We want to add a wind-up walking robot to our tin toy range. Collectors and gift shops keep asking for one, in the style of the old shelf toys. You wind it, set it down and it walks, and its arms can be posed by hand and stay there. We'd sell about 10,000 a year as several printed editions of the same toy, so a new edition should only need new artwork. We have our own toolroom, tin printing and assembly benches. What you make here and what you buy is up to you.

It has to stand 140 mm tall to line up with the other figures. The display box leaves 90 mm of width and 55 mm of depth with the arms hanging. Aim for 95 g without the key, because a heavy toy walks badly. On one full wind I'd like at least 120 mm of travel on a smooth table, and at least 15 seconds of it. It needs its own key, but shops also hold spares for our other wind-up toys, which fit a 2.5 mm square, so it must take those too. It lives indoors and dry. Nobody will service it, so it has to leave us ready to run for good.

Children will get hold of it even if adults buy it, so work to EN 71-1: nothing may come off at a 90 N pull, whether that's the body or anything sticking out of it, and the key must survive 0.34 N m in either direction. Works cost should be about €15 assembled, with tooling spread over five years. Most of our cost is usually bench time and dies, so watch both.

The designer's answer:

**How a stiff tin figure can walk**

The brief sets two kinds of load. Walking loads are tiny: the toy weighs about 1 N. A child's hand gives 90 N and 0.34 N m. So the motor is sized by travel, and the pieces that meet a hand are sized by the hand.

My first thought is legs that swing at the hips. The feet are 21.5 mm wide on centres 30 mm apart, so each inner edge stops 4.25 mm short of the centreline. With one foot lifted, the weight lies outside the other, and the toy falls. Feet that reach past the centreline would have to overlap.

I keep the legs rigid instead and put a bar inside each. It hangs on an eccentric with a 1.5 mm throw and slides on a fixed rod 26.9 mm below the crankshaft. Its two prongs, 81.1 mm below the eye, come 1.2 mm out under the foot, sweep backward and withdraw. The sweep is 3 × (81.1 − 26.9)/26.9 = 6.0 mm. The toy rests on one pair of prongs and the other foot, or on both feet between steps, so it never balances on one leg. The eccentrics stand 180° apart, so the sides take turns.

About 5.8 mm of the sweep happens on the floor. The toy pivots on the far foot's outer edge, 25.75 mm from the centre and 40.75 mm from the prongs, so its middle gains 5.8 × 25.75/40.75 = 3.7 mm a step, or 7.3 mm a crank turn. The 120 mm needs 17 turns.

**Getting 17 turns out of one spring**

The mainspring is 8 × 0.2 mm strip with 723 mm in its coils. Its rate is 206,000 × 8 × 0.2³/12/723 × 2π = 9.5 N mm a turn, so 5.5 turns give 52 N mm. The bending stress is then 52/(8 × 0.2²/6) = 980 MPa on average, and I estimate 1,200 at the worst place, in strip of 1,400 MPa.

Lifting the toy takes about 1.1 N × 1.5 mm = 1.6 N mm at the crank. With a 5:1 step-up and 85% efficiency the crank gets 8.9 N mm fully wound, and the toy stalls with about one spring turn left. That leaves roughly 4.4 × 5 = 22 crank turns. A 4:1 step would leave about 19, with little to spare for slip.

The spring would still run down too fast, so the train goes on through 4:1 and 3:1 to a ten-tooth star wheel that rattles a brass pallet. The pallet's inertia sets the pace. Its faces are driven at 34° or more, so oiled brass won't lock.

All this sits between two 0.5 mm steel plates 12 mm apart. The shafts run in pierced, oiled holes with 0.1 mm of play. Pierced holes cost nothing extra; bushes would add pieces to press in, for loads of a few newtons.

A separate ratchet wheel and pawl would need more width on the arbor. I use the main wheel itself: eight holes in it catch the two tips of a 0.3 mm spring click. A key forced backward puts 340/(2 × 6.3) = 27 N on each tip and 34 N on the wheel's teeth. I estimate 260 MPa in those teeth, so this wheel is 1 mm thick in S355. The other wheels are 0.5 mm DC01. The arbor ends in the 2.5 mm square, 4.1 mm inside the torso's left face, behind an 8 mm keyhole. Its pointed end leads the key on.

**A body that 0.25 mm tin can carry**

A plain box the size of the torso has about 13,700 mm² of skin, so each extra 0.1 mm of sheet adds 11 g. Against 95 g that settles 0.25 mm tinplate, DC01, for the printed skin. Stiffness comes from chamfers, flanges and closed sections.

One deep can for the torso would be a 58 mm draw and would need a separate floor. Left and right halves would run a seam down the printed chest. Front and rear halves are only 20 mm deep and put the seam at the sides, where the shoulder rod also passes. Both come from the same draw tooling, and only the front gets a keyhole.

An inverted U of tin forms the deck under the motor and the inner walls of both legs. A chamfered channel closes each leg. The motor plates' toes hold the torso's floor down on the deck's lips, and a hook on each leg lies over the floor at the side. The lips alone are weak under a hand pressing on the head. The floor therefore reaches 0.6 mm over the legs' front and rear top edges with a 0.1 mm gap, so a press closes the gap and goes down the leg shells.

**Arms that stay where they're put**

One 3 mm rod runs through both shoulders. On each side a spring, pressed 2.7 mm short at 2.7 N/mm, pushes the arm against a brass cap with 7.3 N. I estimate that friction holds 6.0 N mm, where a level arm asks 1.1. A square on the rod slides in the motor's cover plate, so it can't turn. Endwise the rod floats, and a pull on one arm ends on the torso's far wall and leaves the motor alone.

**Ten thousand a year at €15**

Dies and bench time decide the cost, so I repeat pieces. One die serves both leg shells, one both feet, one both walking bars. The same two arm shells make either arm. Three identical pinions and three identical shafts make up half of the train. Screws would need threads that 0.25 mm sheet can't hold, so tabs, lugs, hems, staking and press fits hold the toy together.

Skin, plates, bars and thin wheels are stamped or drawn. Bends are kept open enough for a die, and tabs stay straight until assembly. Arbor, shafts, rods and brass bushes are cold headed, so they are stepped round forms. The pinions are turned and hobbed. The main wheel is too thick to blank with module 0.4 teeth, so its discs are hobbed in stacks. The toy's own key is a headed stem with a 2.65 mm square socket and a stamped bow welded into it. I buy the shoulder washers (ISO 7089 M3) and the mainspring's rivet. There are no cables.

**Closing it for good**

Wheels are staked to pinions and pressed on their shafts. The spring's leg goes into the slit arbor, everything stands in the frame, and the cover plate drops over the pivots. Then come the shoulder rod, eccentrics, bars and oil. The motor is tabbed to the deck, then legs, feet and soles follow, and the torso closes round it all. Small slotted keepers go over the seam lugs, which are spread. Head, cap and arms come last, and the shoulder caps are pressed flush with the rod's ends. Folded tabs won't stand reopening, so the oil put in then has to last.

**Check against the brief**

- Height: met, 140 mm.
- Box: met, 80.6 mm over the elbows against 90, and about 49 mm deep against 55.
- Mass: missed. I estimate 113 g without the key against 95; the motor with its bars is about 40 g of that, and saving 18 g there would take over 40% of it away. The travel is already reckoned at 1.1 N, so will you take the toy at 113 g?
- Travel of 120 mm: to be tested. The geometry gives 160 mm without slip; I expect 140 to 155.
- 15 seconds: to be tested; I expect about 20.
- Spare keys: the 2.5 mm square is there, but the fit isn't shown. A spare's stem has to pass the 8 mm keyhole and reach well over the square, which ends 4.1 mm inside, so the shops' spares have to be measured. The left arm hangs in front of that hole, so it has to be swung up to wind the toy.
- Arms hold their pose: to be tested, with more than five times the friction needed on paper.
- 90 N pull: to be tested at eyes, ears, mouth, hands, feet, caps and body. The shoulder rod takes its thickness from this pull. Across the arm, 10.1 mm out from the wall, 90 N would ask 909/0.331 = 2,700 MPa of a soft 1.5 mm wire, and I'd expect a set from about 17 N. A slim shoulder isn't worth that when a child pulls five times as hard, so the rod is 3 mm thick, where 909/2.65 = 343 MPa stays under the 520 MPa or so of that first set. At the cap, 15.9 mm out, the same pull gives 540 MPa, just over it. It passes 0.7 mm above the star wheel; 1 mm lower it would reach 0.3 mm into it. An outward pull at the hand has a lever of about 40 mm and will still bend the rod, at 3,600/2.65 = 1,360 MPa. So before release the rod needs a steel hardened to bear that, and the test must show that the arm stays on there too.
- 0.34 N m on the key: to be tested both ways. The arbor's square sees about 105 MPa; the pressed knurls and the spring's loop are the doubtful places.
- Sharp edges and points under EN 71-1: to be tested; cut edges at the keyhole, keepers and hands need rounding if they fail.
- Indoors and dry: met, every steel piece we make is painted, plated or blackened.
- No servicing: to be tested by a life run on the first oiling.
- New editions by artwork alone: met; no die changes.
- €15: not costed; material, bench time and the dies, spread over 50,000 toys, have to be added up before release. Shared dies, headed shafts and screwless joints serve it.

Two more points are open. There is no stop lever, so the toy runs as soon as it's let go, and turns lost in the hand shorten the walk. Is that all right, or do you want a lever on the star wheel? A hard press on the head with the prongs out lands on a walking bar and can bend it at its joggle. What the 1.2 mm bar bears there has to be worked out, and the bar made thicker if a hand can exceed it.

design.py (build123d, millimetres) builds the pieces and their assembly, and ends with product, the parts list, where each made piece names the folder of its shop programs. Its other words: bodies: what moves as one, the first standing still; joins: how the copies of a body hold; joints: a tree, each at 0 in the pose drawn; loops: pins that close a linkage; couples: gears, screws, belts and cables; followers: pushed along until they touch; springs: their two ends; order: each copy with the way it comes from, and how far; show: about six seconds of the product at work; along: threaded on before the wire is fixed; beside: lies by the product; pushed: stays until it is moved on; bends: pressed aside as the other moves; yearly: how many are made in a year; spec: the ratings, loads, sizes and flows of such a product; drives: what moves each axis; balances: it walks, flies, swims or balances. Part 1 of 2:

FILE: design.py
"""Wind-up tin toy robot: a pin walker with a clockwork motor. It faces -y, and its own left is +x."""
from functools import cache
from math import acos, asin, atan2, copysign, cos, degrees, hypot, pi, radians, sin, sqrt, tan

from build123d import *


TIN = 0.25
FOLD_R = TIN / 2  # inside every folded tab
BEND_R = 0.25  # inside the bends that a die makes in tinplate
SLOT_PLAY = 0.15  # round a tab in its slot, a side

# Feet
FOOT_W, FOOT_L, FOOT_TOP = 21.5, 39, 8.6
FOOT_CORNER_R, FOOT_EDGE_R, FOOT_DRAFT = 3, 2, 2.5
FOOT_LAND_W, FOOT_CROWN_R = 11.2, 22  # the top is flat under the leg, and falls away to both sides
FOOT_AHEAD = 1.5  # of the leg
FOOT_TAB_W, FOOT_TAB_Y, FOOT_TAB_TIP = 3.6, 13, 2.2  # under the sole
FOOT_WINDOW_W, FOOT_WINDOW_L = 1.8, 20.6  # guides the walking bar sideways, just above its prongs
SOLE_T = 0.4
SOLE_SLOT_W, SOLE_SLOT_L = 3, 10.2  # 0.9 beside a prong, which the window lets stray 0.4
FOOT_RIM = TIN + SOLE_T

# Legs and bridge
LEG_X, LEG_W, LEG_DEPTH = 15, 9.2, 24
LEG_CHAMFER, LEG_BEND_R = 4, 1
LEG_TAB_W, LEG_TAB_TIP, LEG_TAB_Z = 3.6, 3.2, (15, 43)
ANKLE_TAB_W, ANKLE_TAB_Y, ANKLE_TAB_TIP, ANKLE_SLOT_W = 3.2, 5.8, 1.8, 1.2
HIP_HOOK_W, HIP_HOOK_L = 12, 1.7  # over the torso's floor
HIP_PLAY, HIP_OVERLAP = 0.1, 0.6  # the floor lies between the hooks and the legs' top edges, and reaches in over these
HIP_LEAD_IN = 0.6  # at the mouth of each shell's hip opening, to find the hook's stem
FLAP_W, FLAP_R, FLAP_GAP = 2.9, 1.7, 0.4
DECK_Z, DECK_L, DECK_LIP_R = 49.4, 36.6, 1.4
WALL_X = LEG_X - LEG_W / 2
WALL_HALF = LEG_DEPTH / 2 - 0.5
FLAP_TOP = DECK_Z - 0.6

# Torso
TORSO_W, TORSO_DEPTH, TORSO_Z, TORSO_H = 46.2, 40, 51.4, 58.2
TORSO_SLOPE, TORSO_CHAMFER, TORSO_EDGE_R = 7.4, 7.4, 1.8
TORSO_TOP = TORSO_Z + TORSO_H
LEG_TOP = TORSO_Z - HIP_PLAY
KEYHOLE_D = 8
LUG_W, LUG_TIP, LUG_Z = 4.6, 2.35, (60.5, 84)
NECK_LUG_X = 4.5
KEEPER_T, KEEPER_L, KEEPER_W = 0.5, 8.2, 2.6
LUG_SLOT_W, LUG_SLOT_L = 0.8, LUG_W + 2 * SLOT_PLAY

# Head; heights are above the torso
HEAD_R, NECK_R, CHIN_H, CHIN_R = 14.3, 9.2, 4.1, 2
JAW = (12.2, 3)  # the hollow between neck and chin
FLARE_Z, RIM_Z, RIM_R = 22.2, 24, 16.45
CAP_H, CAP_BRIM_H, CAP_CROWN_R, CAP_EDGE_R = 6.4, 2.4, 14.15, 0.8
CAP_R = RIM_R + 0.05 + TIN
CAP_TAB_W, CAP_TAB_TIP, CAP_TAB_ANGLE = 2.4, 2.1, 55
NOSE_Z, NOSE_H, NOSE_R, NOSE_TOP_R, NOSE_PROUD = 11.6, 6.4, 2.8, 1.3, 1.3
NOSE_TIP_R, NOSE_BLEND_R = 0.6, 0.6
EYE_Z, EYE_ANGLE, EYE_R, EYE_H = 18.3, 54, 3.8, 3.6
EYE_SKIRT, EYE_FACE_R, EYE_DOME = 2.1, 2.7, 0.35
EYE_TAB_W, EYE_TAB_X = 3.4, 4.4
FACE_TAB_TIP = 2.6  # clinched toward each other inside the head
FACE_SLOT_W, FACE_PUNCH_ANGLE = 0.9, 45  # the slots of each cheek are punched from one direction
EAR_Z, EAR_L, EAR_D, EAR_BORE = 18.6, 6.45, 2.7, 1.6
EAR_FLANGE_D, EAR_FLANGE_T = 4.9, 0.7
EAR_SHANK_D, EAR_GRIP, EAR_CLINCH_D, EAR_CLINCH_T = 2.3, 0.33, 3.1, 0.3
MOUTH_Z, MOUTH_H, MOUTH_R, MOUTH_TAB_X, MOUTH_TAB_W = 8.6, 4, 14.9, 9.1, 3
MOUTH_LAND = 0.3  # flat between the curve and the bend at each end

# Shoulders and arms
SHOULDER_Z, ARM_X = 98.5, 33.2  # the rod passes 0.7 above the escape wheel
ARM_POSE = {"left": 0, "right": 6}
ROD_D, ROD_HOLE = 3, 3.2  # a pull of 90 N across an arm would bend a thinner rod
ROD_SEAT_D, ROD_SEAT_L = 3.6, 3.6  # upset and squared; it slides in the cover plate's slot
RING_D, RING_T, RING_BORE = 6, 1.8, 2.95
WASHER_D, WASHER_T = 7, 0.5  # ISO 7089 M3
COIL_D, COIL_WIRE, COIL_TURNS, COIL_FREE = 4.4, 0.5, 4, 7.4  # presses with 7.3 N: friction holds 6.0 N mm, and a level arm asks 1.1
UPPER_ARM, ELBOW_R, ELBOW_ANGLE = 19.6, 9, 55
PIVOT_HALF = 4.9
# Along the arm from its pivot: station, front, back, half thickness, the corners' chamfer, and the radius of its creases
ARM_ROWS = [(-5.9, 6.2, 5.4, 5.55, 2.1, 3.3), (-5.1, 6.2, 5.4, 5.5, 2.1, 3.2), (-4, 6.15, 5.35, 5.2, 2.1, 2.5), (-2.7, 6, 5.3, PIVOT_HALF, 2.2, 1.4),
            (-1, 5.9, 5.4, PIVOT_HALF, 2.3, 1), (1, 5.9, 5.6, PIVOT_HALF, 2.4, 1), (3, 5.8, 5.9, PIVOT_HALF, 2.4, 1),
            (5.2, 5.7, 6.25, PIVOT_HALF, 2.4, 1), (7.4, 5.65, 6.6, PIVOT_HALF, 2.4, 1), (9.6, 5.6, 7, PIVOT_HALF, 2.4, 1),
            (11.8, 5.5, 7.4, 4.95, 2.4, 1.1), (14, 5.4, 8, 5.4, 2.6, 2.2), (16, 5.3, 8.6, 6.4, 3.1, 4.3), (17.8, 5.3, 9, 7, 3.5, 5.5),
            (19.6, 5.3, 9.2, 7.1, 3.6, 5.7), (21.2, 5.3, 9, 6.8, 3.4, 5.3), (22.8, 5.3, 8.5, 6.1, 2.9, 4.1), (24.4, 5.3, 7.7, 5.2, 2.4, 2.6),
            (26, 5.3, 7, 4.7, 2.1, 1.6), (27.8, 5.3, 6.4, 4.55, 2, 1.3), (29.6, 5.3, 6, 4.5, 2, 1.3), (31.4, 5.3, 5.75, 4.45, 2, 1.3),
            (33, 5.25, 5.6, 4.4, 2, 1.3), (34.4, 5.2, 5.45, 4.4, 2, 1.3), (35.6, 5.2, 5.35, 4.4, 2, 1.3), (36.6, 5.2, 5.25, 4.4, 2, 1.3),
            (37.3, 5.2, 5.2, 4.4, 2, 1.3), (37.8, 5.2, 5.2, 4.4, 2, 1.3)]
ARM_TOP_L, ARM_TOP_R, WRIST_L, WRIST_R = 3.1, 3, 1.2, 1  # the rounded ends beyond the first and the last row
SEAM_W, HEM_W = 1.3, 0.9
HAND_T, HAND_R, HAND_GAP_R, HAND_AT, HAND_ANGLE = 1.2, 6.5, 2.9, (7.3, 1), 32
HAND_NECK = 7.2
WRIST_NOTCH_L, WRIST_NOTCH_DEPTH = 4.8, {1: 1.4, -1: 0.75}  # in the shell on each side of the seam
WAIST_W, WAIST_L, TENON_W, TENON_SPREAD, TENON_HEAD_T = 4.5, 0.65, 3.4, 0.3, 0.5
WRIST_PLATE_T, WRIST_PLATE_PLAY = 0.8, 0.1
COIL_L = ARM_X - PIVOT_HALF - TORSO_W / 2 - WASHER_T
ROD_L = 2 * (ARM_X + PIVOT_HALF + RING_T)  # flat punches press both caps flush, which sets the springs

# Motor frame; its pierced bearing holes, the pallet's faces and the eccentrics are oiled before the torso is closed
PLATE_T, PLATE_X, PLATE_BEND_R = 0.5, 6, 0.3
PILLAR_Y, PILLAR_Z, PILLAR_W = (-16.5, 10.5), (68, 86), 6
PLATE_TAB_W, PLATE_TAB_TIP, MOUNT_TAB_Y = 3, 2.2, 8
PLATE_FOOT_HALF, PLATE_TOP_HALF, PLATE_TOP = 11, 4, SHOULDER_Z + 3
OIL_WINDOWS, OIL_WINDOW_L = ((-11.5, 5), (4, 7)), 19  # place and width of each, in the cover plate, beside the arbor
PLATE_OUT, END_PLAY, HOLE_PLAY = PLATE_X + PLATE_T, 0.15, 0.1
TOE_Y, TOE_H, TOE_R = TORSO_DEPTH / 2 - TIN - SLOT_PLAY, 3, 1.5  # the toes hold the torso's floor down on the bridge's lips

# Gear train
MODULE, PRESSURE_ANGLE, SHIFT, BACKLASH = 0.4, 20, 0.4, 0.04
PINION_Z, MAIN_Z, CRANK_Z, MIDDLE_Z, ESCAPE_Z = 10, 50, 40, 30, 10
MAIN_T, WHEEL_T = 1, 0.5
MAIN_HOLES, MAIN_HOLE_D, MAIN_HOLE_R = 8, 3.3, 6.3
PINION_L, SEAT_D, SPLINE_D, STAKE_D, STAKE_T = 2.4, 4, 3.5, 4.4, 0.25
SHAFT_D, KNURL_D, KNURL_BORE, KNURL_L, LEAD_IN = 2, 2.1, 2.05, 2.5, 0.2  # a bore slips over the plain shaft, which leads it on to the knurl
PIVOT_D, PIVOT_L, PIVOT_POINT = 1.5, 1.5, 0.35
SHAFT_COLLAR_D, SHAFT_COLLAR = 3, (-0.5, 2.5)
CRANK_BODY_D, CRANK_BODY_END = 2.8, 2.5
ESCAPE_R, ESCAPE_ROOT_R, ESCAPE_LAND, ESCAPE_GAP = 4.8, 3.2, 3, 6  # land and gap in degrees
PALLET_T, PALLET_DISTANCE, PALLET_HUB, PALLET_SWING = 1, 7.4, 2.2, 10
PALLET_TIP_R, PALLET_AIM = 4.25, 43  # where the tips stand about the escape wheel's axis
PALLET_INNER, PALLET_OUTER = 30, 45  # a tip's faces against that radius: a tooth drives either at 34 degrees or more, and locks only above a friction of 0.69
# The faces of the wheels that lie on their pinions; each pinion is pressed home on a shoulder
CRANK_WHEEL_X = CRANK_BODY_END + PINION_L
MIDDLE_WHEEL_X = SHAFT_COLLAR[1] + STAKE_T + WHEEL_T
ESCAPE_WHEEL_X = -SHAFT_COLLAR[0] + STAKE_T + WHEEL_T

# Arbor, click and mainspring
ARBOR_D, KEY_SQUARE, KEY_SQUARE_FROM, ARBOR_END, ARBOR_POINT = 3.2, 2.5, 10, 19, 1  # mates with the 2.5 square of a clockwork toy key
ARBOR_PIVOT_D, DRUM_D, DRUM_END, HOOK_SLOT_W = 3.6, 5.2, 2.4, 0.8
MAIN_SEAT_D, CLICK_SQUARE, CLICK_SQUARE_L, ARBOR_KNURL_D = 4.4, 3.3, 1, 3.3
CLICK_T, CLICK_HUB_R, CLICK_ARM_W = 0.3, 3.2, 2.4
CLICK_STRAIGHT, CLICK_SWEEP, CLICK_FILLET = 1.4, 65, 1
CLICK_TIP, CLICK_ANGLE, CLICK_BEND_R = 2.1, 15, 1.2  # a tip's whole end stands in its hole, also with the wheel's end play taken up
COLLAR_D, COLLAR_BORE = 6, 3.25
SPRING_W, SPRING_T, SPRING_X, SPRING_BEND_R = 8, 0.2, -5.85, 0.8
SPRING_FIRST_R, SPRING_PITCH, SPRING_HALF_TURNS = 3, 0.44, 34
SPRING_INNER_PITCH, SPRING_INNER_HALF_TURNS = 0.38, 6  # closer, so that winding bends the inner coils little more than the rest
SPRING_HOOK = 4.3  # right through the drum
LOOP_R, LOOP_ANGLE, LAP_L, LAP_GAP = 1.5, 30, 5, 0.05
RIVET_D, RIVET_HEAD_D, RIVET_HEAD_T = 1.2, 2.1, 0.72  # a standard round-head rivet
WIND_TURNS = 5.5  # then the coils lie tight on the drum, and stop the key: 1000 MPa on average and 1200 at most, in strip of 1400
MAIN_X = DRUM_END + END_PLAY
CLICK_X = MAIN_X + MAIN_T
COLLAR_X = CLICK_X + CLICK_T

# Walking gear
THROW, ECCENTRIC_D, ECCENTRIC_T, CHEEK_D, CHEEK_T = 1.5, 8, 1.5, 10, 0.5
CRANK_SQUARE, CRANK_HEAD_D, CRANK_HEAD_T = 1.5, 2.5, 0.35
SQUARE_PLAY = 0.05
GUIDE_Z, GUIDE_D, GUIDE_HOLE, GUIDE_BODY_D, GUIDE_END, GUIDE_POINT = 54.5, 2, 2.15, 2.8, 17.5, 0.4
BAR_T, BAR_L, BAR_W, BAR_EYE_D = 1.2, 81.1, 4, 11.4
BAR_TOP_X = PLATE_OUT + END_PLAY + ECCENTRIC_T / 2
JOGGLE_AT, JOGGLE_ANGLE, JOGGLE_R = 12, 45, 1
PRONG_Y, PRONG_W, PRONG_L, PRONG_BEAM = 6, 2.2, 3.2, 2.8

# Key
KEY_D, KEY_STEM, KEY_SOCKET, KEY_SOCKET_L, KEY_SLOT_L = 4.8, 31, 2.65, 7.5, 4
KEY_MOUTH_D = 4  # countersunk: it finds the arbor's point from 1.4 aside
KEY_T, KEY_LOBE_R, KEY_LOBE_X, KEY_LOBE_Y = 1.2, 5.2, 5.8, 8


def polar(r, angle):
    return Vector(r * cos(radians(angle)), r * sin(radians(angle)))


def bearing(a, b):
    """The direction from a to b, in degrees."""
    return degrees(atan2(b.Y - a.Y, b.X - a.X))


def centres(teeth):
    return MODULE * (teeth + PINION_Z) / 2


# The motor's axes as (y, z)
ARBOR = Vector(-5, 70.5)
CRANK = Vector(0, ARBOR.Y + sqrt(centres(MAIN_Z) ** 2 - ARBOR.X ** 2))
MIDDLE = CRANK + polar(centres(CRANK_Z), 135)
ESCAPE = MIDDLE + polar(centres(MIDDLE_Z), 22)
PALLET_BEARING = -5
PALLET = ESCAPE + polar(PALLET_DISTANCE, PALLET_BEARING)
GUIDE = Vector(0, GUIDE_Z)
SHOULDER = Vector(0, SHOULDER_Z)


def strip(t, r, *points):
    """Section of a sheet of thickness t whose middle runs through the points, with the inside radius r at each."""
    with BuildSketch() as section:
        with BuildLine():
            FilletPolyline(*points, radius=r + t / 2)
        trace(line_width=t)
    return section.sketch


def course(start, heading, moves, t):
    """The middle line of a bent strip. A move is a straight length, or a bend (angle, inside radius)."""
    at = Vector(start)
    with BuildLine() as line:
        for move in moves:
            if isinstance(move, tuple):
                at = JernArc(at, polar(1, heading), move[1] + t / 2, move[0]) @ 1
                heading += move[0]
            elif move > 0:
                at = PolarLine(at, move, heading) @ 1
    return line.line, at


def band(t, start, heading, *moves):
    """Section of a sheet of thickness t along such a course."""
    line, _ = course(start, heading, moves, t)
    with BuildSketch() as section:
        trace(line.edges(), line_width=t)
    return section.sketch


def tab_moves(t, moves, folded):
    """A tab's course. Until it is folded at assembly, its last bend is straight."""
    *stem, (angle, r), tip = moves
    return moves if folded else (*stem, radians(abs(angle)) * (r + t / 2) + tip)


def tab(at, way, side, width, moves, folded=True, t=TIN):
    """A round-ended tab that leaves `at` along `way`; its positive bends turn toward `side`."""
    plane = Plane(at, x_dir=way, z_dir=Vector(way).cross(Vector(side)))
    line, end = course((0, 0), 0, tab_moves(t, moves, folded), t)
    with BuildPart() as part:
        with BuildSketch(plane):
            trace(line.edges(), line_width=t)
        extrude(amount=width / 2, both=True)
        tip = plane.from_local_coords(end)
        corners = part.edges().filter_by(lambda e: abs(e.length - t) < 1e-4).sort_by(lambda e: (e.center() - tip).length)[:2]
        fillet(corners, min(width / 2, moves[-1]) - 0.05)
    return part.part


def flange(at, way, side, width, moves, corner_r, t=TIN):
    """A flange that a die bends, with rounded corners."""
    plane = Plane(at, x_dir=way, z_dir=Vector(way).cross(Vector(side)))
    section = band(t, (0, 0), 0, *moves)
    with BuildPart() as part:
        with BuildSketch(plane):
            add(section)
        extrude(amount=width / 2, both=True)
        fillet(part.edges().filter_by(Axis((0, 0, 0), way)).group_by(Axis((0, 0, 0), side))[-1], corner_r)
    return part.part


ANKLE_MOVES = (TIN - FOLD_R, (90, FOLD_R), ANKLE_TAB_TIP)


def ankle_tab(x, y, inward, folded):
    """Goes from a leg's lower edge through the foot's top, and folds under it."""
    return tab((x, y, 0), (0, 0, -1), (inward, 0, 0), ANKLE_TAB_W, ANKLE_MOVES, folded)


# ---------------------------------------------------------------- Feet and legs

def foot_form(inset, bottom):
    """The foot's drafted box with its crowned top, `inset` under its outside; below the rim it runs straight."""
    top, r = FOOT_TOP - inset, FOOT_CROWN_R - inset
    with BuildSketch() as rim:
        RectangleRounded(FOOT_W - 2 * inset, FOOT_L - 2 * inset, FOOT_CORNER_R - inset)
    with BuildPart() as form:
        extrude(rim.sketch.moved(Pos(0, 0, FOOT_RIM)), FOOT_TOP, taper=FOOT_DRAFT)
        with BuildSketch(Plane.XZ), Locations((0, top - r)):
            SlotCenterToCenter(FOOT_LAND_W, 2 * r)
        extrude(amount=FOOT_L, both=True, mode=Mode.INTERSECT)
        roof = form.faces().filter_by(lambda face: face.normal_at().Z > 0.9)
        fillet([edge for edge in roof.edges() if edge.length < FOOT_L / 2 or abs(edge.center().X) > FOOT_LAND_W / 2 + 1], FOOT_EDGE_R - inset)
        if bottom < FOOT_RIM:
            extrude(form.faces().sort_by(Axis.Z)[0], FOOT_RIM - bottom)
    return form.part


FOOT_SLOT = (ANKLE_SLOT_W, ANKLE_TAB_W + 2 * SLOT_PLAY)
FOOT_SLOTS = [(sx * (LEG_W / 2 - TIN - SLOT_PLAY + ANKLE_SLOT_W / 2), FOOT_AHEAD + sy * ANKLE_TAB_Y) for sx in (1, -1) for sy in (1, -1)]


def make_foot(folded=True):
    outside, inside = foot_form(0, FOOT_RIM), foot_form(TIN, 0)
    tabs = [tab((sx * (FOOT_W - TIN) / 2, sy * FOOT_TAB_Y, FOOT_RIM), (0, 0, -1), (-sx, 0, 0), FOOT_TAB_W,
                (SOLE_T - FOLD_R, (90, FOLD_R), FOOT_TAB_TIP), folded) for sx in (1, -1) for sy in (1, -1)]
    with BuildPart() as foot:
        add(outside)
        add(inside, mode=Mode.SUBTRACT)
        with BuildSketch(Plane.XY.offset(FOOT_TOP)):
            with Locations(*FOOT_SLOTS):
                Rectangle(*FOOT_SLOT)
            with Locations((0, FOOT_AHEAD)):
                RectangleRounded(FOOT_WINDOW_W, FOOT_WINDOW_L, 0.3)
        extrude(amount=-2 * TIN, mode=Mode.SUBTRACT)
        add(tabs)
    return foot.part


def make_sole():
    with BuildPart() as sole:
        with BuildSketch():
            RectangleRounded(FOOT_W, FOOT_L, FOOT_CORNER_R)
            with GridLocations(FOOT_W, 2 * FOOT_TAB_Y, 2, 2):
                RectangleRounded(2 * (TIN + FOLD_R), FOOT_TAB_W + 4 * SLOT_PLAY, 0.2, mode=Mode.SUBTRACT)
            with Locations((0, FOOT_AHEAD)), GridLocations(0, 2 * PRONG_Y, 1, 2):
                RectangleRounded(SOLE_SLOT_W, SOLE_SLOT_L, 0.4, mode=Mode.SUBTRACT)
        extrude(amount=SOLE_T)
    return sole.part


LEG_EDGE_X = -LEG_W / 2 + TIN + 0.15  # where the shell's front and back end, in the bend of the bridge's flaps
LEG_TAB_MOVES = (LEG_EDGE_X + LEG_W / 2 - FOLD_R, (90, FOLD_R), LEG_TAB_TIP)
LEG_CORNERS = [(LEG_EDGE_X, (LEG_DEPTH - TIN) / 2), (LEG_W / 2 - LEG_CHAMFER, (LEG_DEPTH - TIN) / 2),
               ((LEG_W - TIN) / 2, LEG_DEPTH / 2 - LEG_CHAMFER)]


HIP_HOOK_MOVES = (TIN + 2 * HIP_PLAY - BEND_R, (90, BEND_R), HIP_HOOK_L - BEND_R)
HIP_HOOK_R = 1


def make_leg_shell(folded=True):
    """A chamfered channel that stands on the foot and is open toward -X. Its top edge bears a push on the torso, and its hook a pull."""
    section = strip(TIN, LEG_BEND_R, *LEG_CORNERS, *[(x, -y) for x, y in reversed(LEG_CORNERS)])
    tabs = [tab((LEG_EDGE_X, sy * LEG_CORNERS[0][1], z - FOOT_TOP), (-1, 0, 0), (0, -sy, 0), LEG_TAB_W, LEG_TAB_MOVES, folded)
            for sy in (1, -1) for z in LEG_TAB_Z]
    tabs += [ankle_tab((LEG_W - TIN) / 2, sy * ANKLE_TAB_Y, -1, folded) for sy in (1, -1)]
    hook = flange(((LEG_W - TIN) / 2, 0, LEG_TOP - FOOT_TOP), (0, 0, 1), (1, 0, 0), HIP_HOOK_W, HIP_HOOK_MOVES, HIP_HOOK_R)
    with BuildPart() as shell:
        with BuildSketch():
            add(section)
        extrude(amount=LEG_TOP - FOOT_TOP)
        add([*tabs, hook])
    return shell.part


DECK_H = DECK_Z - FOOT_TOP
DECK_HALF = WALL_X - BEND_R
DECK_SLOT = (PLATE_T + 2 * SLOT_PLAY, PLATE_TAB_W + 2 * SLOT_PLAY)
FLAP_BREAK = LEG_TAB_W / 2 + FLAP_GAP
FLAP_SPANS = [(z0 - FOOT_TOP, z1 - FOOT_TOP) for z0, z1 in (
    (FOOT_TOP + 0.2, LEG_TAB_Z[0] - FLAP_BREAK), (LEG_TAB_Z[0] + FLAP_BREAK, LEG_TAB_Z[1] - FLAP_BREAK), (LEG_TAB_Z[1] + FLAP_BREAK, FLAP_TOP))]
FLAP_MOVES = (LEG_DEPTH / 2 - BEND_R - WALL_HALF, (90, BEND_R), FLAP_W - TIN - BEND_R)
LIP_MOVES = (DECK_L / 2 - TIN - BEND_R - WALL_HALF, (90, BEND_R), TORSO_Z - DECK_Z - TIN - BEND_R)


def make_bridge(folded=True):
    """An inverted U: the deck under the motor, and the inner walls of both legs."""
    x, top = WALL_X + TIN / 2, DECK_H + TIN / 2
    section = strip(TIN, BEND_R, (-x, 0), (-x, top), (x, top), (x, 0))
    corners = [(sx, sy) for sx in (1, -1) for sy in (1, -1)]
    flaps = [flange((sx * x, sy * WALL_HALF, (z0 + z1) / 2), (0, sy, 0), (sx, 0, 0), z1 - z0, FLAP_MOVES, FLAP_R)
             for sx, sy in corners for z0, z1 in FLAP_SPANS]
    lips = [flange((0, sy * WALL_HALF, top), (0, sy, 0), (0, 0, 1), 2 * DECK_HALF, LIP_MOVES, DECK_LIP_R) for sy in (1, -1)]
    tabs = [ankle_tab(sx * x, sy * ANKLE_TAB_Y, sx, folded) for sx, sy in corners]
    with BuildPart() as bridge:
        with BuildSketch(Plane.XZ):
            add(section)
        extrude(amount=WALL_HALF, both=True)
        add(flaps + lips + tabs)
        with Locations((0, 0, top)), GridLocations(2 * PLATE_X + PLATE_T, 2 * MOUNT_TAB_Y, 2, 2):
            Box(*DECK_SLOT, 2 * TIN, mode=Mode.SUBTRACT)
    return bridge.part


# ---------------------------------------------------------------- Torso

def torso_form(inset):
    """The closed torso, `inset` under its outside: a chamfered block with every edge rounded."""
    r, mitre = TORSO_EDGE_R, TORSO_EDGE_R * (2 - sqrt(2))
    with BuildPart() as form:
        with Locations((0, 0, TORSO_H / 2)):
            Box(TORSO_W - 2 * r, TORSO_DEPTH - 2 * r, TORSO_H - 2 * r)
        chamfer(form.edges().filter_by(Axis.Y).group_by(Axis.Z)[-1], TORSO_SLOPE - mitre)
        chamfer(form.faces().filter_by(Axis.Y).edges().filter_by(lambda e: e.center().Z > 2 * r), TORSO_CHAMFER - mitre)
        offset(amount=r - inset, kind=Kind.ARC)
    return form.part


def seam_planes():
    """Where the keepers lie on the seam: z points out of the torso, x along the seam."""
    slope = ((TORSO_W - TORSO_SLOPE) / 2, TORSO_H - TORSO_SLOPE / 2)
    return [plane for s in (1, -1) for plane in (
        *[Plane((s * TORSO_W / 2, 0, z - TORSO_Z), x_dir=(0, 0, 1), z_dir=(s, 0, 0)) for z in LUG_Z],
        Plane((s * slope[0], 0, slope[1]), x_dir=(-s, 0, 1), z_dir=(s, 0, 1)))]


NECK_PLANES = [Plane((s * NECK_LUG_X, 0, TORSO_H)) for s in (1, -1)]
HIP_HALF = (LEG_X + LEG_W / 2 + SLOT_PLAY, LEG_DEPTH / 2 - HIP_OVERLAP)
HIP_CHAMFER = HIP_HALF[1] - HIP_HOOK_W / 2 - SLOT_PLAY  # from the hook's end, so that the floor covers the leg's corner
HIP_OPENING = [(sx * x, y) for sx, order in ((1, 1), (-1, -1)) for x, y in (
    (HIP_HALF[0] + 2 * HIP_LEAD_IN, HIP_LEAD_IN), (HIP_HALF[0], -HIP_LEAD_IN),
    (HIP_HALF[0], HIP_CHAMFER - HIP_HALF[1]), (HIP_HALF[0] - HIP_CHAMFER, -HIP_HALF[1]))[::order]]


def torso_shell(keyhole, folded):
    """A tray that opens toward +Y. Its lugs stand back to back with the other shell's, and are spread."""
    outside, inside, root = torso_form(0), torso_form(TIN), TIN + FOLD_R
    grips = [(plane, KEEPER_T) for plane in seam_planes()] + [(plane, TIN) for plane in NECK_PLANES]
    lugs = [tab(plane.origin - plane.z_dir * TIN / 2 - Vector(0, root, 0), (0, 1, 0), plane.z_dir, LUG_W,
                ((90, FOLD_R), grip - 2 * FOLD_R, (90, FOLD_R), LUG_TIP), folded) for plane, grip in grips]
    with BuildPart() as shell:
        add(outside)
        add(inside, mode=Mode.SUBTRACT)
        split(bisect_by=Plane.XZ)
        with BuildSketch():
            Polygon(*HIP_OPENING, align=None)
        extrude(amount=2 * TIN, both=True, mode=Mode.SUBTRACT)
        with Locations((0, 0, SHOULDER_Z - TORSO_Z)):
            Cylinder(ROD_HOLE / 2, 2 * TORSO_W, rotation=(0, 90, 0), mode=Mode.SUBTRACT)
        if keyhole:
            with Locations((TORSO_W / 2, ARBOR.X, ARBOR.Y - TORSO_Z)):
                Cylinder(KEYHOLE_D / 2, 4 * TIN, rotation=(0, 90, 0), mode=Mode.SUBTRACT)
        with Locations(*[plane.location for plane, _ in grips]):
            Box(LUG_W, 2 * root, 4 * TIN, mode=Mode.SUBTRACT)
        add(lugs)
    return shell.part


def make_front_shell(folded=True):
    return torso_shell(True, folded)


def make_rear_shell(folded=True):
    return torso_shell(False, folded)


def make_keeper():
    with BuildPart() as keeper:
        with BuildSketch():
            SlotOverall(KEEPER_L, KEEPER_W)
            RectangleRounded(LUG_SLOT_L, LUG_SLOT_W, 0.15, mode=Mode.SUBTRACT)
        extrude(amount=KEEPER_T)
    return keeper.part


# ---------------------------------------------------------------- Head

def on_head(angle, z):
    """A plane on the head's side, `angle` to the left of the nose: z points out, y up."""
    out = polar(1, angle - 90)
    return Plane(out * HEAD_R + Vector(0, 0, z), x_dir=polar(1, angle), z_dir=out)


FLARE = degrees(atan2(RIM_R - HEAD_R, RIM_Z - FLARE_Z))


def face_slot(angle, x, z, tab_w):
    """Place and size of the slot for a tab x beside the direction `angle`, as its punch sees it. The tab lies at the edge that it folds over."""
    r = HEAD_R - TIN / 2
    spare = (FACE_SLOT_W - TIN) / 2 - SLOT_PLAY
    return r * sin(radians(angle - FACE_PUNCH_ANGLE) + asin(x / r)) + copysign(spare, x), z, FACE_SLOT_W, tab_w + 2 * SLOT_PLAY


FACE_SLOTS = [face_slot(0, MOUTH_TAB_X, MOUTH_Z, MOUTH_TAB_W), *(face_slot(EYE_ANGLE, s * EYE_TAB_X, EYE_Z, EYE_TAB_W) for s in (1, -1))]


def head_section(top=RIM_Z + CAP_BRIM_H - TIN - CAP_EDGE_R / 2):
    r, rim, lift = HEAD_R - TIN / 2, RIM_R - TIN / 2, TIN / 2 * tan(radians(FLARE / 2))
    with BuildSketch() as section:
        with BuildLine():
            FilletPolyline((0, TIN / 2), (NECK_R, TIN / 2), JAW, (r, CHIN_H), (r, FLARE_Z + lift), (rim, RIM_Z + lift), (rim, top),
                           radius=(CHIN_R / 2, CHIN_R, CHIN_R, CHIN_R / 2, 2 * TIN))
        trace(line_width=TIN)
    return section.sketch


def face_form(inset):
    """The face as a solid drum with the nose blended into it, `inset` under its outside."""
    low, high = NOSE_Z - 2 * NOSE_BLEND_R, NOSE_Z + NOSE_H + 2 * NOSE_BLEND_R
    with BuildPart() as form:
        with Locations((0, NOSE_R - HEAD_R - NOSE_PROUD, NOSE_Z + inset)):
            Cone(NOSE_R - inset, NOSE_TOP_R - inset, NOSE_H - 2 * inset, align=(Align.CENTER, Align.CENTER, Align.MIN), rotation=(0, 0, 90))
        fillet(form.edges().filter_by(GeomType.CIRCLE).sort_by(Axis.Z)[0], NOSE_TIP_R - inset)
        with Locations((0, 0, low)):
            Cylinder(HEAD_R - inset, high - low, align=(Align.CENTER, Align.CENTER, Align.MIN), rotation=(0, 0, 90))
        fillet(form.faces().sort_by(SortBy.AREA)[-1].inner_wires()[0].edges(), NOSE_BLEND_R + inset)
    return form.part


def make_head(embossed=True):
    section, nose, hollow = head_section(), face_form(0), face_form(TIN)
    with BuildPart() as head:
        with BuildSketch(Plane.YZ):
            add(section)
        revolve(axis=Axis.Z)
        if embossed:
            add(nose)
            add(hollow, mode=Mode.SUBTRACT)
        with GridLocations(2 * NECK_LUG_X, 0, 2, 1):
            Box(LUG_SLOT_L, LUG_SLOT_W, 4 * TIN, mode=Mode.SUBTRACT)
        with Locations((0, 0, EAR_Z)):
            Cylinder((EAR_SHANK_D + HOLE_PLAY) / 2, 2 * RIM_R, rotation=(0, 90, 0), mode=Mode.SUBTRACT)
        for side in (1, -1):
            for x, z, w, h in FACE_SLOTS:
                with Locations(on_head(side * FACE_PUNCH_ANGLE, z).location * Pos(side * x, 0)):
                    Box(w, h, HEAD_R / 2, mode=Mode.SUBTRACT)
    return head.part


def cap_section(bottom=0):
    top, brim, crown, skirt = CAP_H - TIN / 2, CAP_BRIM_H - TIN / 2, CAP_CROWN_R - TIN / 2, CAP_R - TIN / 2
    return strip(TIN, CAP_EDGE_R, (0, top), (crown, top), (crown, brim), (skirt, brim), (skirt, bottom))


def make_cap(folded=True):
    """A stepped lid; its tabs fold in under the head's flare."""
    section = cap_section()
    ways = [polar(1, 90 * end + side * CAP_TAB_ANGLE) for end in (1, -1) for side in (1, -1)]
    tabs = [tab(way * (CAP_R - TIN / 2 - 0.02) + Vector(0, 0, 0.3), (0, 0, -1), -way, CAP_TAB_W, (0.3, (FLARE, FOLD_R), CAP_TAB_TIP), folded)
            for way in ways]
    with BuildPart() as cap:
        with BuildSketch(Plane.XZ):
            add(section)
        revolve(axis=Axis.Z)
        add(tabs)
    return cap.part


def face_tab_fold(x):
    """For a tab that enters the head x beside a plane through its axis, and is clinched toward that plane:
    how deep under the head's tangent there its fold begins, and the fold's angle."""
    inside, root = HEAD_R - TIN, x - TIN / 2 - FOLD_R
    lean = asin(root / (inside - FOLD_R)) - asin(FACE_TAB_TIP / 2 / inside)
    return HEAD_R - sqrt((inside + FOLD_R) ** 2 - root ** 2), 90 + degrees(lean)


def eye_section(bottom=0):
    r, face = EYE_R - TIN / 2, EYE_H - EYE_DOME - TIN / 2
    return strip(TIN, 2 * TIN, (0, face + EYE_DOME), (EYE_FACE_R / 4, face + EYE_DOME), (EYE_FACE_R * 0.6, face),
                 (EYE_FACE_R, face), (r, EYE_SKIRT), (r, bottom))


def make_eye(folded=True):
    section = eye_section()
    depth, angle = face_tab_fold(EYE_TAB_X)
    root = EYE_TAB_X - TIN / 2 - FOLD_R
    tabs = [tab((s * root, 0, TIN / 2), (s, 0, 0), (0, 0, -1), EYE_TAB_W,
                ((90, FOLD_R), depth - FOLD_R, (angle, FOLD_R), FACE_TAB_TIP), folded) for s in (1, -1)]
    with BuildPart() as eye:
        with BuildSketch():
            Rectangle(2 * root, EYE_TAB_W)
            Circle(EYE_R - TIN / 2, mode=Mode.SUBTRACT)
        extrude(amount=TIN)
        with BuildSketch(Plane.YZ):
            add(section)
        revolve(axis=Axis.Z)
        add(tabs)
    return eye.part


MOUTH_TURN_X = MOUTH_TAB_X - BEND_R - TIN / 2
MOUTH_TURN_Y = sqrt((MOUTH_R - BEND_R) ** 2 + MOUTH_LAND ** 2 - MOUTH_TURN_X ** 2)
MOUTH_SWEEP = degrees(atan2(MOUTH_TURN_X, MOUTH_TURN_Y) - atan2(MOUTH_LAND, MOUTH_R - BEND_R))
MOUTH_SHOULDER = MOUTH_TURN_Y - sqrt(HEAD_R ** 2 - (MOUTH_TAB_X - TIN / 2) ** 2)
MOUTH_TAB_MOVES = (MOUTH_TURN_Y - MOUTH_SHOULDER - HEAD_R + face_tab_fold(MOUTH_TAB_X)[0],
                   (face_tab_fold(MOUTH_TAB_X)[1], FOLD_R), FACE_TAB_TIP)


def make_mouth(folded=True):
    """A curved strip about the head's axis; its ends turn in, and stand on the face by their shoulders."""
    half = band(TIN, (0, -MOUTH_R - TIN / 2), 0, (MOUTH_SWEEP, MOUTH_R), MOUTH_LAND, (90 - MOUTH_SWEEP, BEND_R), MOUTH_SHOULDER)
    end = tab((MOUTH_TAB_X, MOUTH_SHOULDER - MOUTH_TURN_Y, 0), (0, 1, 0), (-1, 0, 0), MOUTH_TAB_W, MOUTH_TAB_MOVES, folded)
    with BuildPart() as mouth:
        with BuildSketch():
            add(half)
        extrude(amount=MOUTH_H / 2, both=True)
        add(end)
        mirror(about=Plane.YZ)
    return mouth.part


EAR_SHANK_L = EAR_GRIP + EAR_CLINCH_T * (EAR_CLINCH_D ** 2 - EAR_BORE ** 2) / (EAR_SHANK_D ** 2 - EAR_BORE ** 2)


def make_ear(clinched=True):
    """A flanged eyelet that stands on the head by its shoulder, and is clinched inside."""
    on_end = (Align.CENTER, Align.CENTER, Align.MAX)
    with BuildPart() as ear:
        with Locations((0, 0, EAR_L)):
            Cylinder(EAR_D / 2, EAR_L, align=on_end)
            Cylinder(EAR_FLANGE_D / 2, EAR_FLANGE_T, align=on_end)
        rims = ear.edges().filter_by(GeomType.CIRCLE)
        fillet(rims.group_by(SortBy.RADIUS)[-1] + rims.group_by(SortBy.RADIUS)[0].sort_by(Axis.Z)[-1:], 0.3)
        Cylinder(EAR_SHANK_D / 2, EAR_GRIP if clinched else EAR_SHANK_L, align=on_end)
        if clinched:
            with Locations((0, 0, -EAR_GRIP)):
                Cylinder(EAR_CLINCH_D / 2, EAR_CLINCH_T, align=on_end)
        Hole(EAR_BORE / 2, 2 * EAR_L)
        fillet(ear.faces().sort_by(Axis.Z)[-1].inner_wires()[0].edges(), 0.7)
    return ear.part


# ---------------------------------------------------------------- Arms

def arm_plane(station):
    """Square to the arm's middle line: x across the arm, y toward its front, z toward the hand."""
    bend = ELBOW_R * radians(ELBOW_ANGLE)
    angle = degrees(min(max(station - UPPER_ARM, 0), bend) / ELBOW_R)
    way = polar(1, -90 - angle)
    at = Vector(-ELBOW_R, -UPPER_ARM) + polar(ELBOW_R, -angle) + way * (station - UPPER_ARM - ELBOW_R * radians(angle))
    return Plane((0, at.X, at.Y), x_dir=(1, 0, 0), z_dir=(0, way.X, way.Y))


WRIST = arm_plane(ARM_ROWS[-1][0] + WRIST_L)


def faceted(half_w, half_h, corner, r, grow):
    """A rectangle with chamfered corners and rounded creases, `grow` outside the one that the sizes give."""
    with BuildSketch() as shape:
        Rectangle(2 * (half_w + grow), 2 * (half_h + grow))
        chamfer(shape.vertices(), corner + grow * (2 - sqrt(2)))
        fillet(shape.vertices(), r + grow)
    return shape.sketch


def arm_section(row, grow):
    station, front, back, half, corner, r = ARM_ROWS[row]
    before, after = ARM_ROWS[max(row - 1, 0)], ARM_ROWS[min(row + 1, len(ARM_ROWS) - 1)]
    steep = hypot(1, (after[3] - before[3]) / (after[0] - before[0]))
    shape = faceted(half + grow * (steep - 1), (front + back) / 2, corner, r, grow)
    with BuildSketch(arm_plane(station)) as section:
        with Locations((0, (front - back) / 2)):
            add(shape)
    return section.sketch.face()


def arm_end(section, way, length, r):
    """The faces that close the arm beyond a section."""
    along = Axis((0, 0, 0), way)
    with BuildPart() as end:
        extrude(section, length, dir=way)
        fillet(end.faces().sort_by(along)[-1].edges(), r)
    return end.faces().sort_by(along)[1:]


@cache
def arm_form(grow):
    """The whole arm without its seam, `grow` outside its skin."""
    sections = [arm_section(row, grow) for row in range(len(ARM_ROWS))]
    shoulder = arm_end(sections[0], (0, 0, 1), ARM_TOP_L + grow, ARM_TOP_R + grow)
    wrist = arm_end(sections[-1], WRIST.z_dir, WRIST_L + grow, WRIST_R + grow)
    with BuildPart() as limb:
        loft(sections)
    return Solid(Shell([*shoulder, *limb.faces().filter_by(GeomType.BSPLINE), *wrist]))


def arm_outline(grow):
    """The arm's outline in the seam, `grow` wider; it ends square just short of the wrist's end wall."""
    top, r = ARM_ROWS[0][0] - ARM_TOP_L - grow, ARM_TOP_R + grow
    rows = [(top + r, *ARM_ROWS[0][1:]), *ARM_ROWS[1:-1], (ARM_ROWS[-1][0] + WRIST_L - WRIST_R / 2, *ARM_ROWS[-1][1:])]
    front, back = ([Plane.YZ.to_local_coords(arm_plane(row[0]).from_local_coords((0, side * (row[column] + grow)))) for row in rows]
                   for column, side in ((1, 1), (2, -1)))
    with BuildSketch(Plane.YZ) as outline:
        with BuildLine():
            Spline(*front)
            Spline(*back)
            Line(front[-1], back[-1])
            corners = RadiusArc(front[0], front[0] + Vector(r, r), r), RadiusArc(back[0], back[0] + Vector(-r, r), -r)
            Line(corners[0] @ 1, corners[1] @ 1)
        make_face()
    return outline.sketch.face()


def hem_form(folded):
    """The outside of the hem, as a solid plate. Until it is folded, its lip stands toward -X."""
    with BuildPart() as form:
        extrude(arm_outline(SEAM_W).translate((TIN, 0, 0)), 3 * TIN if folded else 2 * TIN + HEM_W, dir=(-1, 0, 0))
        faces = form.faces().filter_by(Axis.X).sort_by(Axis.X)[0 if folded else 1:]
        fillet([edge for face in faces for edge in face.edges().sort_by(Axis(WRIST.origin, WRIST.z_dir))[:-1]], TIN)
    return form.part


def arm_shell(side, hemmed=False, folded=True):
    """The half on that side of the seam, with its flange; a hem wraps round the other half's flange."""
    outside, inside = arm_form(0), arm_form(-TIN)
    edge, lip, hem = arm_outline(SEAM_W - TIN), arm_outline(SEAM_W - HEM_W), hem_form(folded)
    way = Vector(side, 0, 0)
    with BuildPart() as shell:
        add(outside)
        split(bisect_by=Plane.YZ, keep=Keep.TOP if side > 0 else Keep.BOTTOM)
        if hemmed:
            add(hem)
            extrude(edge, TIN if folded else 2 * HEM_W, dir=-way, mode=Mode.SUBTRACT)
            extrude(lip, 2 * HEM_W, dir=-way, mode=Mode.SUBTRACT)
        else:
            extrude(edge, TIN, dir=way)
        add(inside, mode=Mode.SUBTRACT)
        Cylinder(ROD_HOLE / 2, 4 * PIVOT_HALF, rotation=(0, 90, 0), mode=Mode.SUBTRACT)
        with Locations(WRIST.location):
            Box(2 * WRIST_NOTCH_DEPTH[side], WRIST_NOTCH_L, 4 * TIN, mode=Mode.SUBTRACT)
    return shell.part

def make_hemmed_arm_shell(folded=True):
    return arm_shell(1, True, folded)


def make_plain_arm_shell():
    return arm_shell(-1)


TENON_END = WAIST_L + WRIST_PLATE_T
TENON_HEAD = (TENON_HEAD_T, TENON_W + 2 * TENON_SPREAD, HAND_T + 2 * TENON_SPREAD)
TENON_SPARE = TENON_HEAD[0] * TENON_HEAD[1] * TENON_HEAD[2] / (TENON_W * HAND_T)


def make_hand(staked=True):
    """An open spanner along X. The wrist's end wall, at x = 0, lies between its neck and the plate that is staked on its tenon."""
    inward = (Align.MAX, Align.CENTER)
    with BuildSketch() as jaws:
        Circle(HAND_R)
        Polygon((0, 0), (9, 0), (9.3, 4.3), (1.7, HAND_R - 0.25), align=None)
        with Locations((0.6, -0.9)):
            Circle(HAND_GAP_R, mode=Mode.SUBTRACT)
        Polygon((0.6, HAND_GAP_R - 0.9), (3, -2.5), (10, -3.3), (10, 2.2), (5.6, 1.3), align=None, mode=Mode.SUBTRACT)
    with BuildPart() as hand:
        with BuildSketch() as outline:
            Rectangle(HAND_AT[0] / 2, HAND_NECK, align=(Align.MIN, Align.CENTER))
            Rectangle(WAIST_L, WAIST_W, align=inward)
            Rectangle(TENON_END if staked else TENON_END + TENON_SPARE, TENON_W, align=inward)
            with Locations(Location(HAND_AT, HAND_ANGLE)):
                add(jaws.sketch)
            fillet(outline.vertices().filter_by(lambda v: v.X > HAND_AT[0] + 4), 0.6)
        extrude(amount=HAND_T / 2, both=True)
        if staked:
            with Locations((-TENON_END - TENON_HEAD_T / 2, 0, 0)):
                Box(*TENON_HEAD)
    return hand.part


def make_wrist_plate():
    """Fills the wrist, and seats in its rounded end: it centres the hand, and takes a pull into the walls."""
    _, front, back, half, corner, r = ARM_ROWS[-1]
    shape = faceted(half, (front + back) / 2, corner, r, -TIN - WRIST_PLATE_PLAY)
    with BuildPart() as plate:
        with BuildSketch():
            add(shape)
            Rectangle(HAND_T + HOLE_PLAY, TENON_W + HOLE_PLAY, mode=Mode.SUBTRACT)
        extrude(amount=-WRIST_PLATE_T)
    return plate.part


def stepped(point, *steps):
    """A shaft along Z of steps (diameter, from, to), pointed at both ends."""
    with BuildPart() as shaft:
        for d, start, end in steps:
            with Locations((0, 0, (start + end) / 2)):
                Cylinder(d / 2, end - start)
        chamfer([shaft.edges().sort_by(Axis.Z)[i] for i in (0, -1)], point)
    return shaft.part


def bore_rims(part):
    return part.edges().filter_by(GeomType.CIRCLE).filter_by(lambda e: e.is_closed).group_by(SortBy.RADIUS)[0]


def bush(d, length, bore, edge, recess=None):
    """A brass ring, with a recess (diameter, depth) at z = 0 if one is given; its bore has a lead-in at both ends."""
    with BuildPart() as ring:
        Cylinder(d / 2, length, align=(Align.CENTER, Align.CENTER, Align.MIN))
        fillet(ring.edges().filter_by(GeomType.CIRCLE), edge)
        if recess:
            Hole(recess[0] / 2, recess[1])
        Hole(bore / 2, 2 * length)
        chamfer(bore_rims(ring.part), LEAD_IN)
    return ring.part


ROD_SEAT = [PLATE_X + (PLATE_T + s * ROD_SEAT_L) / 2 for s in (-1, 1)]


def rod_blank():
    return stepped(LEAD_IN, (ROD_D, -ROD_L / 2, ROD_L / 2), (ROD_SEAT_D, *ROD_SEAT))


def make_shoulder_rod():
    """Its square can't turn in the cover plate, so the body bears each arm's friction on its cap.
    Endwise it floats between the springs: a pull on one arm closes the far spring on the torso's wall, and leaves the motor alone."""
    blank = rod_blank()
    with BuildPart() as rod:
        add(blank)
        with BuildSketch(Plane.XY.offset(ROD_SEAT[0])):
            Circle(ROD_SEAT_D)
            Rectangle(ROD_D, ROD_D, mode=Mode.SUBTRACT)
        extrude(amount=ROD_SEAT_L, mode=Mode.SUBTRACT)
    return rod.part


def make_shoulder_cap():
    return bush(RING_D, RING_T, RING_BORE, 0.4)


def make_shoulder_washer():
    with BuildPart() as washer:
        with BuildSketch():
            Circle(WASHER_D / 2)
            Circle(ROD_HOLE / 2, mode=Mode.SUBTRACT)
        extrude(amount=WASHER_T)
    return washer.part


def make_shoulder_spring():
    with BuildPart() as spring:
        with BuildSketch():
            Circle(COIL_D / 2)
            Circle(COIL_D / 2 - COIL_WIRE, mode=Mode.SUBTRACT)
        extrude(amount=COIL_L)
    return spring.part


# ---------------------------------------------------------------- Motor frame
# The motor's pieces are drawn as seen from the key's side: their x and y are the toy's y and z.

PLATE_BOTTOM = DECK_Z + TIN
PLATE_FOLD = (90, PLATE_T / 2)
MOUNT_TAB_MOVES = (TIN - PLATE_T / 2, PLATE_FOLD, PLATE_TAB_TIP)
PILLAR_TAB_MOVES = (PLATE_T / 2, PLATE_FOLD, PLATE_TAB_TIP)
PILLAR_MOVES = ((90, PLATE_BEND_R), 2 * PLATE_X - PLATE_BEND_R)


def plate_outline(margin, arbor_d):
    """A motor plate with its bearing holes and two toes; `margin` is how far it reaches past the pillars' inner faces."""
    front, rear = PILLAR_Y[0] - margin, PILLAR_Y[1] + margin
    low, high, floor = GUIDE_Z + 6, ESCAPE.Y + 1, TORSO_Z + TIN
    toe = [(PLATE_FOOT_HALF, PLATE_BOTTOM), (PLATE_FOOT_HALF, floor), (TOE_Y, floor), (TOE_Y, floor + TOE_H)]
    with BuildSketch() as plate:
        Polygon(*toe, (rear, low), (rear, high), (PLATE_TOP_HALF, PLATE_TOP), (-PLATE_TOP_HALF, PLATE_TOP), (front, high), (front, low),
                *[(-y, z) for y, z in reversed(toe)], align=None)
        fillet(plate.vertices().filter_by(lambda v: v.Y > low - 1 or abs(v.X) > TOE_Y - 0.1), TOE_R)
        for d, places in ((arbor_d, [ARBOR]), (SHAFT_D, [CRANK]), (PIVOT_D, [MIDDLE, ESCAPE, PALLET])):
            with Locations(*places):
                Circle((d + HOLE_PLAY) / 2, mode=Mode.SUBTRACT)
        with Locations(GUIDE):
            Circle(GUIDE_HOLE / 2, mode=Mode.SUBTRACT)
        with Locations(SHOULDER):  # upright, so that the torso's holes alone set the rod's height
            Rectangle(ROD_D + HOLE_PLAY, ROD_SEAT_D + HOLE_PLAY, mode=Mode.SUBTRACT)
    return plate.sketch


def mount_tabs(inward, folded):
    """Go down through the bridge's deck, and fold in under it."""
    return [tab((s * MOUNT_TAB_Y, PLATE_BOTTOM, PLATE_T / 2), (0, -1, 0), (0, 0, inward), PLATE_TAB_W, MOUNT_TAB_MOVES, folded, PLATE_T) for s in (1, -1)]


def make_motor_frame(folded=True):
    """The right plate, with four pillars whose tabs hold the cover plate."""
    outline, tabs, pillars = plate_outline(-PLATE_BEND_R, ARBOR_PIVOT_D), mount_tabs(1, folded), []
    for y, out in zip(PILLAR_Y, (-1, 1)):
        for z in PILLAR_Z:
            pillars.append(flange((y - out * PLATE_BEND_R, z, PLATE_T / 2), (out, 0, 0), (0, 0, 1), PILLAR_W, PILLAR_MOVES, 0.4, PLATE_T))
            tabs.append(tab((y + out * PLATE_T / 2, z, PLATE_T + 2 * PLATE_X), (0, 0, 1), (-out, 0, 0), PLATE_TAB_W, PILLAR_TAB_MOVES, folded, PLATE_T))
    with BuildPart() as frame:
        with BuildSketch():
            add(outline)
        extrude(amount=PLATE_T)
        add(pillars + tabs)
    return frame.part


def make_cover_plate(folded=True):
    outline, tabs = plate_outline(4 * PLATE_T, ARBOR_D), mount_tabs(-1, folded)
    with BuildPart() as cover:
        with BuildSketch():
            add(outline)
            with Locations(*[(y + out * PLATE_T / 2, z) for y, out in zip(PILLAR_Y, (-1, 1)) for z in PILLAR_Z]):
                Rectangle(*DECK_SLOT, mode=Mode.SUBTRACT)
            for y, width in OIL_WINDOWS:
                with Locations((y, ARBOR.Y - 1)):
                    SlotOverall(OIL_WINDOW_L, width, rotation=90, mode=Mode.SUBTRACT)
        extrude(amount=PLATE_T)
        add(tabs)
    return cover.part


# ---------------------------------------------------------------- Gear train

def gear_outline(teeth, shift):
    """Involute teeth, the first on +X."""
    pitch, alpha = MODULE * teeth / 2, radians(PRESSURE_ANGLE)
    base, root, tip = pitch * cos(alpha), pitch - MODULE * (1.25 - shift), pitch + MODULE * (1 + shift)
    thickness = MODULE * (pi / 2 + 2 * shift * tan(alpha)) - BACKLASH

    def flank(r, side):
        roll = acos(min(base / r, 1))
        return side * degrees(thickness / 2 / pitch + tan(alpha) - alpha - tan(roll) + roll)

    radii = (root, (max(root, base) + tip) / 2 - MODULE / 4, tip)
    with BuildSketch() as gear:
        with BuildLine():
            for k in range(teeth):
                at = 360 * k / teeth
                rise, fall = ([polar(r, at + flank(r, side)) for r in radii] for side in (-1, 1))
                ThreePointArc(*rise)
                Line(rise[-1], fall[-1])
                ThreePointArc(*fall)
                Line(fall[0], polar(root, at + 360 / teeth + flank(root, -1)))
        make_face()
    return gear.sketch


def spline_hole():
    """Fits the pinion's seat, where its teeth are turned down to stubs."""
    key = MODULE * 0.9
    with BuildSketch() as hole:
        Circle(SEAT_D / 2 + 0.02)
        with PolarLocations(SPLINE_D / 2, PINION_Z, 180 / PINION_Z):
            Rectangle(SEAT_D - SPLINE_D, key, align=(Align.MIN, Align.CENTER), mode=Mode.SUBTRACT)
    return hole.sketch


def make_pinion(staked=True):
    """Its wheel lies under z = 0, on the stubs of the teeth, whose ends are staked over it."""
    teeth = gear_outline(PINION_Z, SHIFT)
    with BuildSketch() as stubs:
        add(teeth)
        Circle(SEAT_D / 2, mode=Mode.INTERSECT)
    bore = pi * KNURL_BORE ** 2 / 4
    spare = STAKE_T * (pi * STAKE_D ** 2 / 4 - bore) / (stubs.sketch.area - bore)
    with BuildPart() as pinion:
        with BuildSketch():
            add(teeth)
        extrude(amount=PINION_L)
        extrude(stubs.sketch, WHEEL_T if staked else WHEEL_T + spare, dir=(0, 0, -1))
        if staked:
            with Locations((0, 0, -WHEEL_T - STAKE_T / 2)):
                Cylinder(STAKE_D / 2, STAKE_T)
        Hole(KNURL_BORE / 2, 2 * PINION_L)
        chamfer(bore_rims(pinion.part), LEAD_IN)
    return pinion.part


def staked_wheel(outline):
    hole = spline_hole()
    with BuildPart() as wheel:
        with BuildSketch():
            add(outline)
            add(hole, mode=Mode.SUBTRACT)
        extrude(amount=-WHEEL_T)
    return wheel.part


def make_crank_wheel():
    return staked_wheel(gear_outline(CRANK_Z, -SHIFT))


def make_middle_wheel():
    return staked_wheel(gear_outline(MIDDLE_Z, -SHIFT))


def make_escape_wheel():
    pitch = 360 / ESCAPE_Z
    tooth = ((ESCAPE_R, -ESCAPE_LAND / 2), (ESCAPE_R, ESCAPE_LAND / 2), (ESCAPE_ROOT_R, (pitch - ESCAPE_GAP) / 2), (ESCAPE_ROOT_R, (pitch + ESCAPE_GAP) / 2))
    with BuildSketch() as star:
        Polygon(*[polar(r, k * pitch + angle) for k in range(ESCAPE_Z) for r, angle in tooth], align=None)
    return staked_wheel(star.sketch)


def make_main_wheel():
    """Turns freely on the arbor; its holes are the ratchet's teeth."""
    teeth = gear_outline(MAIN_Z, -SHIFT)
    with BuildPart() as wheel:
        with BuildSketch():
            add(teeth)
            Circle((MAIN_SEAT_D + HOLE_PLAY) / 2, mode=Mode.SUBTRACT)
            with PolarLocations(MAIN_HOLE_R, MAIN_HOLES):
                Circle(MAIN_HOLE_D / 2, mode=Mode.SUBTRACT)
        extrude(amount=MAIN_T)
    return wheel.part


def make_pallet():
    """An anchor toward -X: each tooth that pushes one tip out drives the other in."""
    tip = Vector(-PALLET_DISTANCE, 0) + polar(PALLET_TIP_R, PALLET_AIM)
    half = [Vector(-PALLET_HUB, 0.8), tip + polar(1.5, PALLET_AIM - PALLET_INNER), tip, tip + polar(2, PALLET_AIM + PALLET_OUTER),
            Vector(-1.6, 4.8), Vector(PALLET_HUB, 1.4)]
    with BuildPart() as pallet:
        with BuildSketch() as anchor:
            Polygon(*[(p.X, -p.Y) for p in half], *reversed(half), align=None)
            fillet(anchor.vertices(), 0.2)
            Circle(KNURL_BORE / 2, mode=Mode.SUBTRACT)
        extrude(amount=PALLET_T / 2, both=True)
    return pallet.part


SHOULDER_X = PLATE_X - END_PLAY  # where a shaft's shoulder runs against a plate
PIVOT_END = SHOULDER_X + PIVOT_L
SHAFT_KNURLS = [(SHAFT_COLLAR[0] - KNURL_L, SHAFT_COLLAR[0]), (SHAFT_COLLAR[1], SHAFT_COLLAR[1] + KNURL_L)]


def make_train_shaft():
    """Knurled on both sides of a collar: the middle pinion is pressed home on one face, the escape pinion or the pallet on the other."""
    return stepped(PIVOT_POINT, (PIVOT_D, -PIVOT_END, PIVOT_END), (SHAFT_D, -SHOULDER_X, SHOULDER_X),
                   *[(KNURL_D, *knurl) for knurl in SHAFT_KNURLS], (SHAFT_COLLAR_D, *SHAFT_COLLAR))


CRANK_SHOULDER = PLATE_OUT + END_PLAY
CRANK_END = CRANK_SHOULDER + ECCENTRIC_T + CHEEK_T
CRANK_SPARE = CRANK_HEAD_T * pi * CRANK_HEAD_D ** 2 / 4 / (CRANK_SQUARE - SQUARE_PLAY) ** 2
CRANK_KNURL = (CRANK_BODY_END, CRANK_WHEEL_X)


def crank_blank():
    end = CRANK_END + CRANK_SPARE
    return stepped(PIVOT_POINT, (SHAFT_D, -end, end), (CRANK_BODY_D, -SHOULDER_X, CRANK_BODY_END), (KNURL_D, *CRANK_KNURL))


def make_crankshaft(staked=True):
    """Its body stands on the frame and stops the pinion; its square ends clock the eccentrics, and are staked over their cheeks."""
    blank, square = crank_blank(), CRANK_SQUARE - SQUARE_PLAY
    ends = [Plane((0, 0, s * CRANK_SHOULDER), z_dir=(0, 0, s)) for s in (1, -1)]
    with BuildPart() as shaft:
        add(blank)
        with BuildSketch(*ends):
            Circle(SHAFT_D)
            Rectangle(square, square, mode=Mode.SUBTRACT)
        extrude(amount=CRANK_END, mode=Mode.SUBTRACT)
        if staked:
            Cylinder(CRANK_BODY_D, 2 * CRANK_END, mode=Mode.INTERSECT)
            with Locations(*[(0, 0, s * (CRANK_END + CRANK_HEAD_T / 2)) for s in (1, -1)]):
                Cylinder(CRANK_HEAD_D / 2, CRANK_HEAD_T)
    return shaft.part


def crank_disc(d, t):
    """Its middle lies THROW toward +X from the crankshaft's square."""
    with BuildPart() as disc:
        with BuildSketch():
            with Locations((THROW, 0)):
                Circle(d / 2)
            Rectangle(CRANK_SQUARE, CRANK_SQUARE, mode=Mode.SUBTRACT)
        extrude(amount=t)
    return disc.part


def make_eccentric():
    return crank_disc(ECCENTRIC_D, ECCENTRIC_T)


def make_eccentric_cheek():
    """Keeps the walking bar on its eccentric."""
    return crank_disc(CHEEK_D, CHEEK_T)


# ---------------------------------------------------------------- Arbor, click and mainspring

CLICK_SQUARE_END = CLICK_X + CLICK_SQUARE_L
HOOK_SLOT_END = SPRING_X + SPRING_W + HOLE_PLAY


def arbor_blank():
    """From -Z: pivot, drum of the spring, seat of main wheel and click, knurl for the collar, and journal, pointed for the key."""
    shaft = stepped(PIVOT_POINT, (ARBOR_PIVOT_D, -PIVOT_END, -SHOULDER_X), (DRUM_D, -SHOULDER_X, DRUM_END), (MAIN_SEAT_D, DRUM_END, CLICK_SQUARE_END),
                    (ARBOR_KNURL_D, CLICK_SQUARE_END, SHOULDER_X), (ARBOR_D, SHOULDER_X, ARBOR_END))
    with BuildPart() as blank:
        add(shaft)
        split(bisect_by=Plane.XY.offset(ARBOR_END - ARBOR_POINT), keep=Keep.BOTTOM)
        with Locations((0, 0, ARBOR_END - ARBOR_POINT / 2)):
            Cone(ARBOR_D / 2, ARBOR_D / 2 - ARBOR_POINT, ARBOR_POINT)
    return blank.part
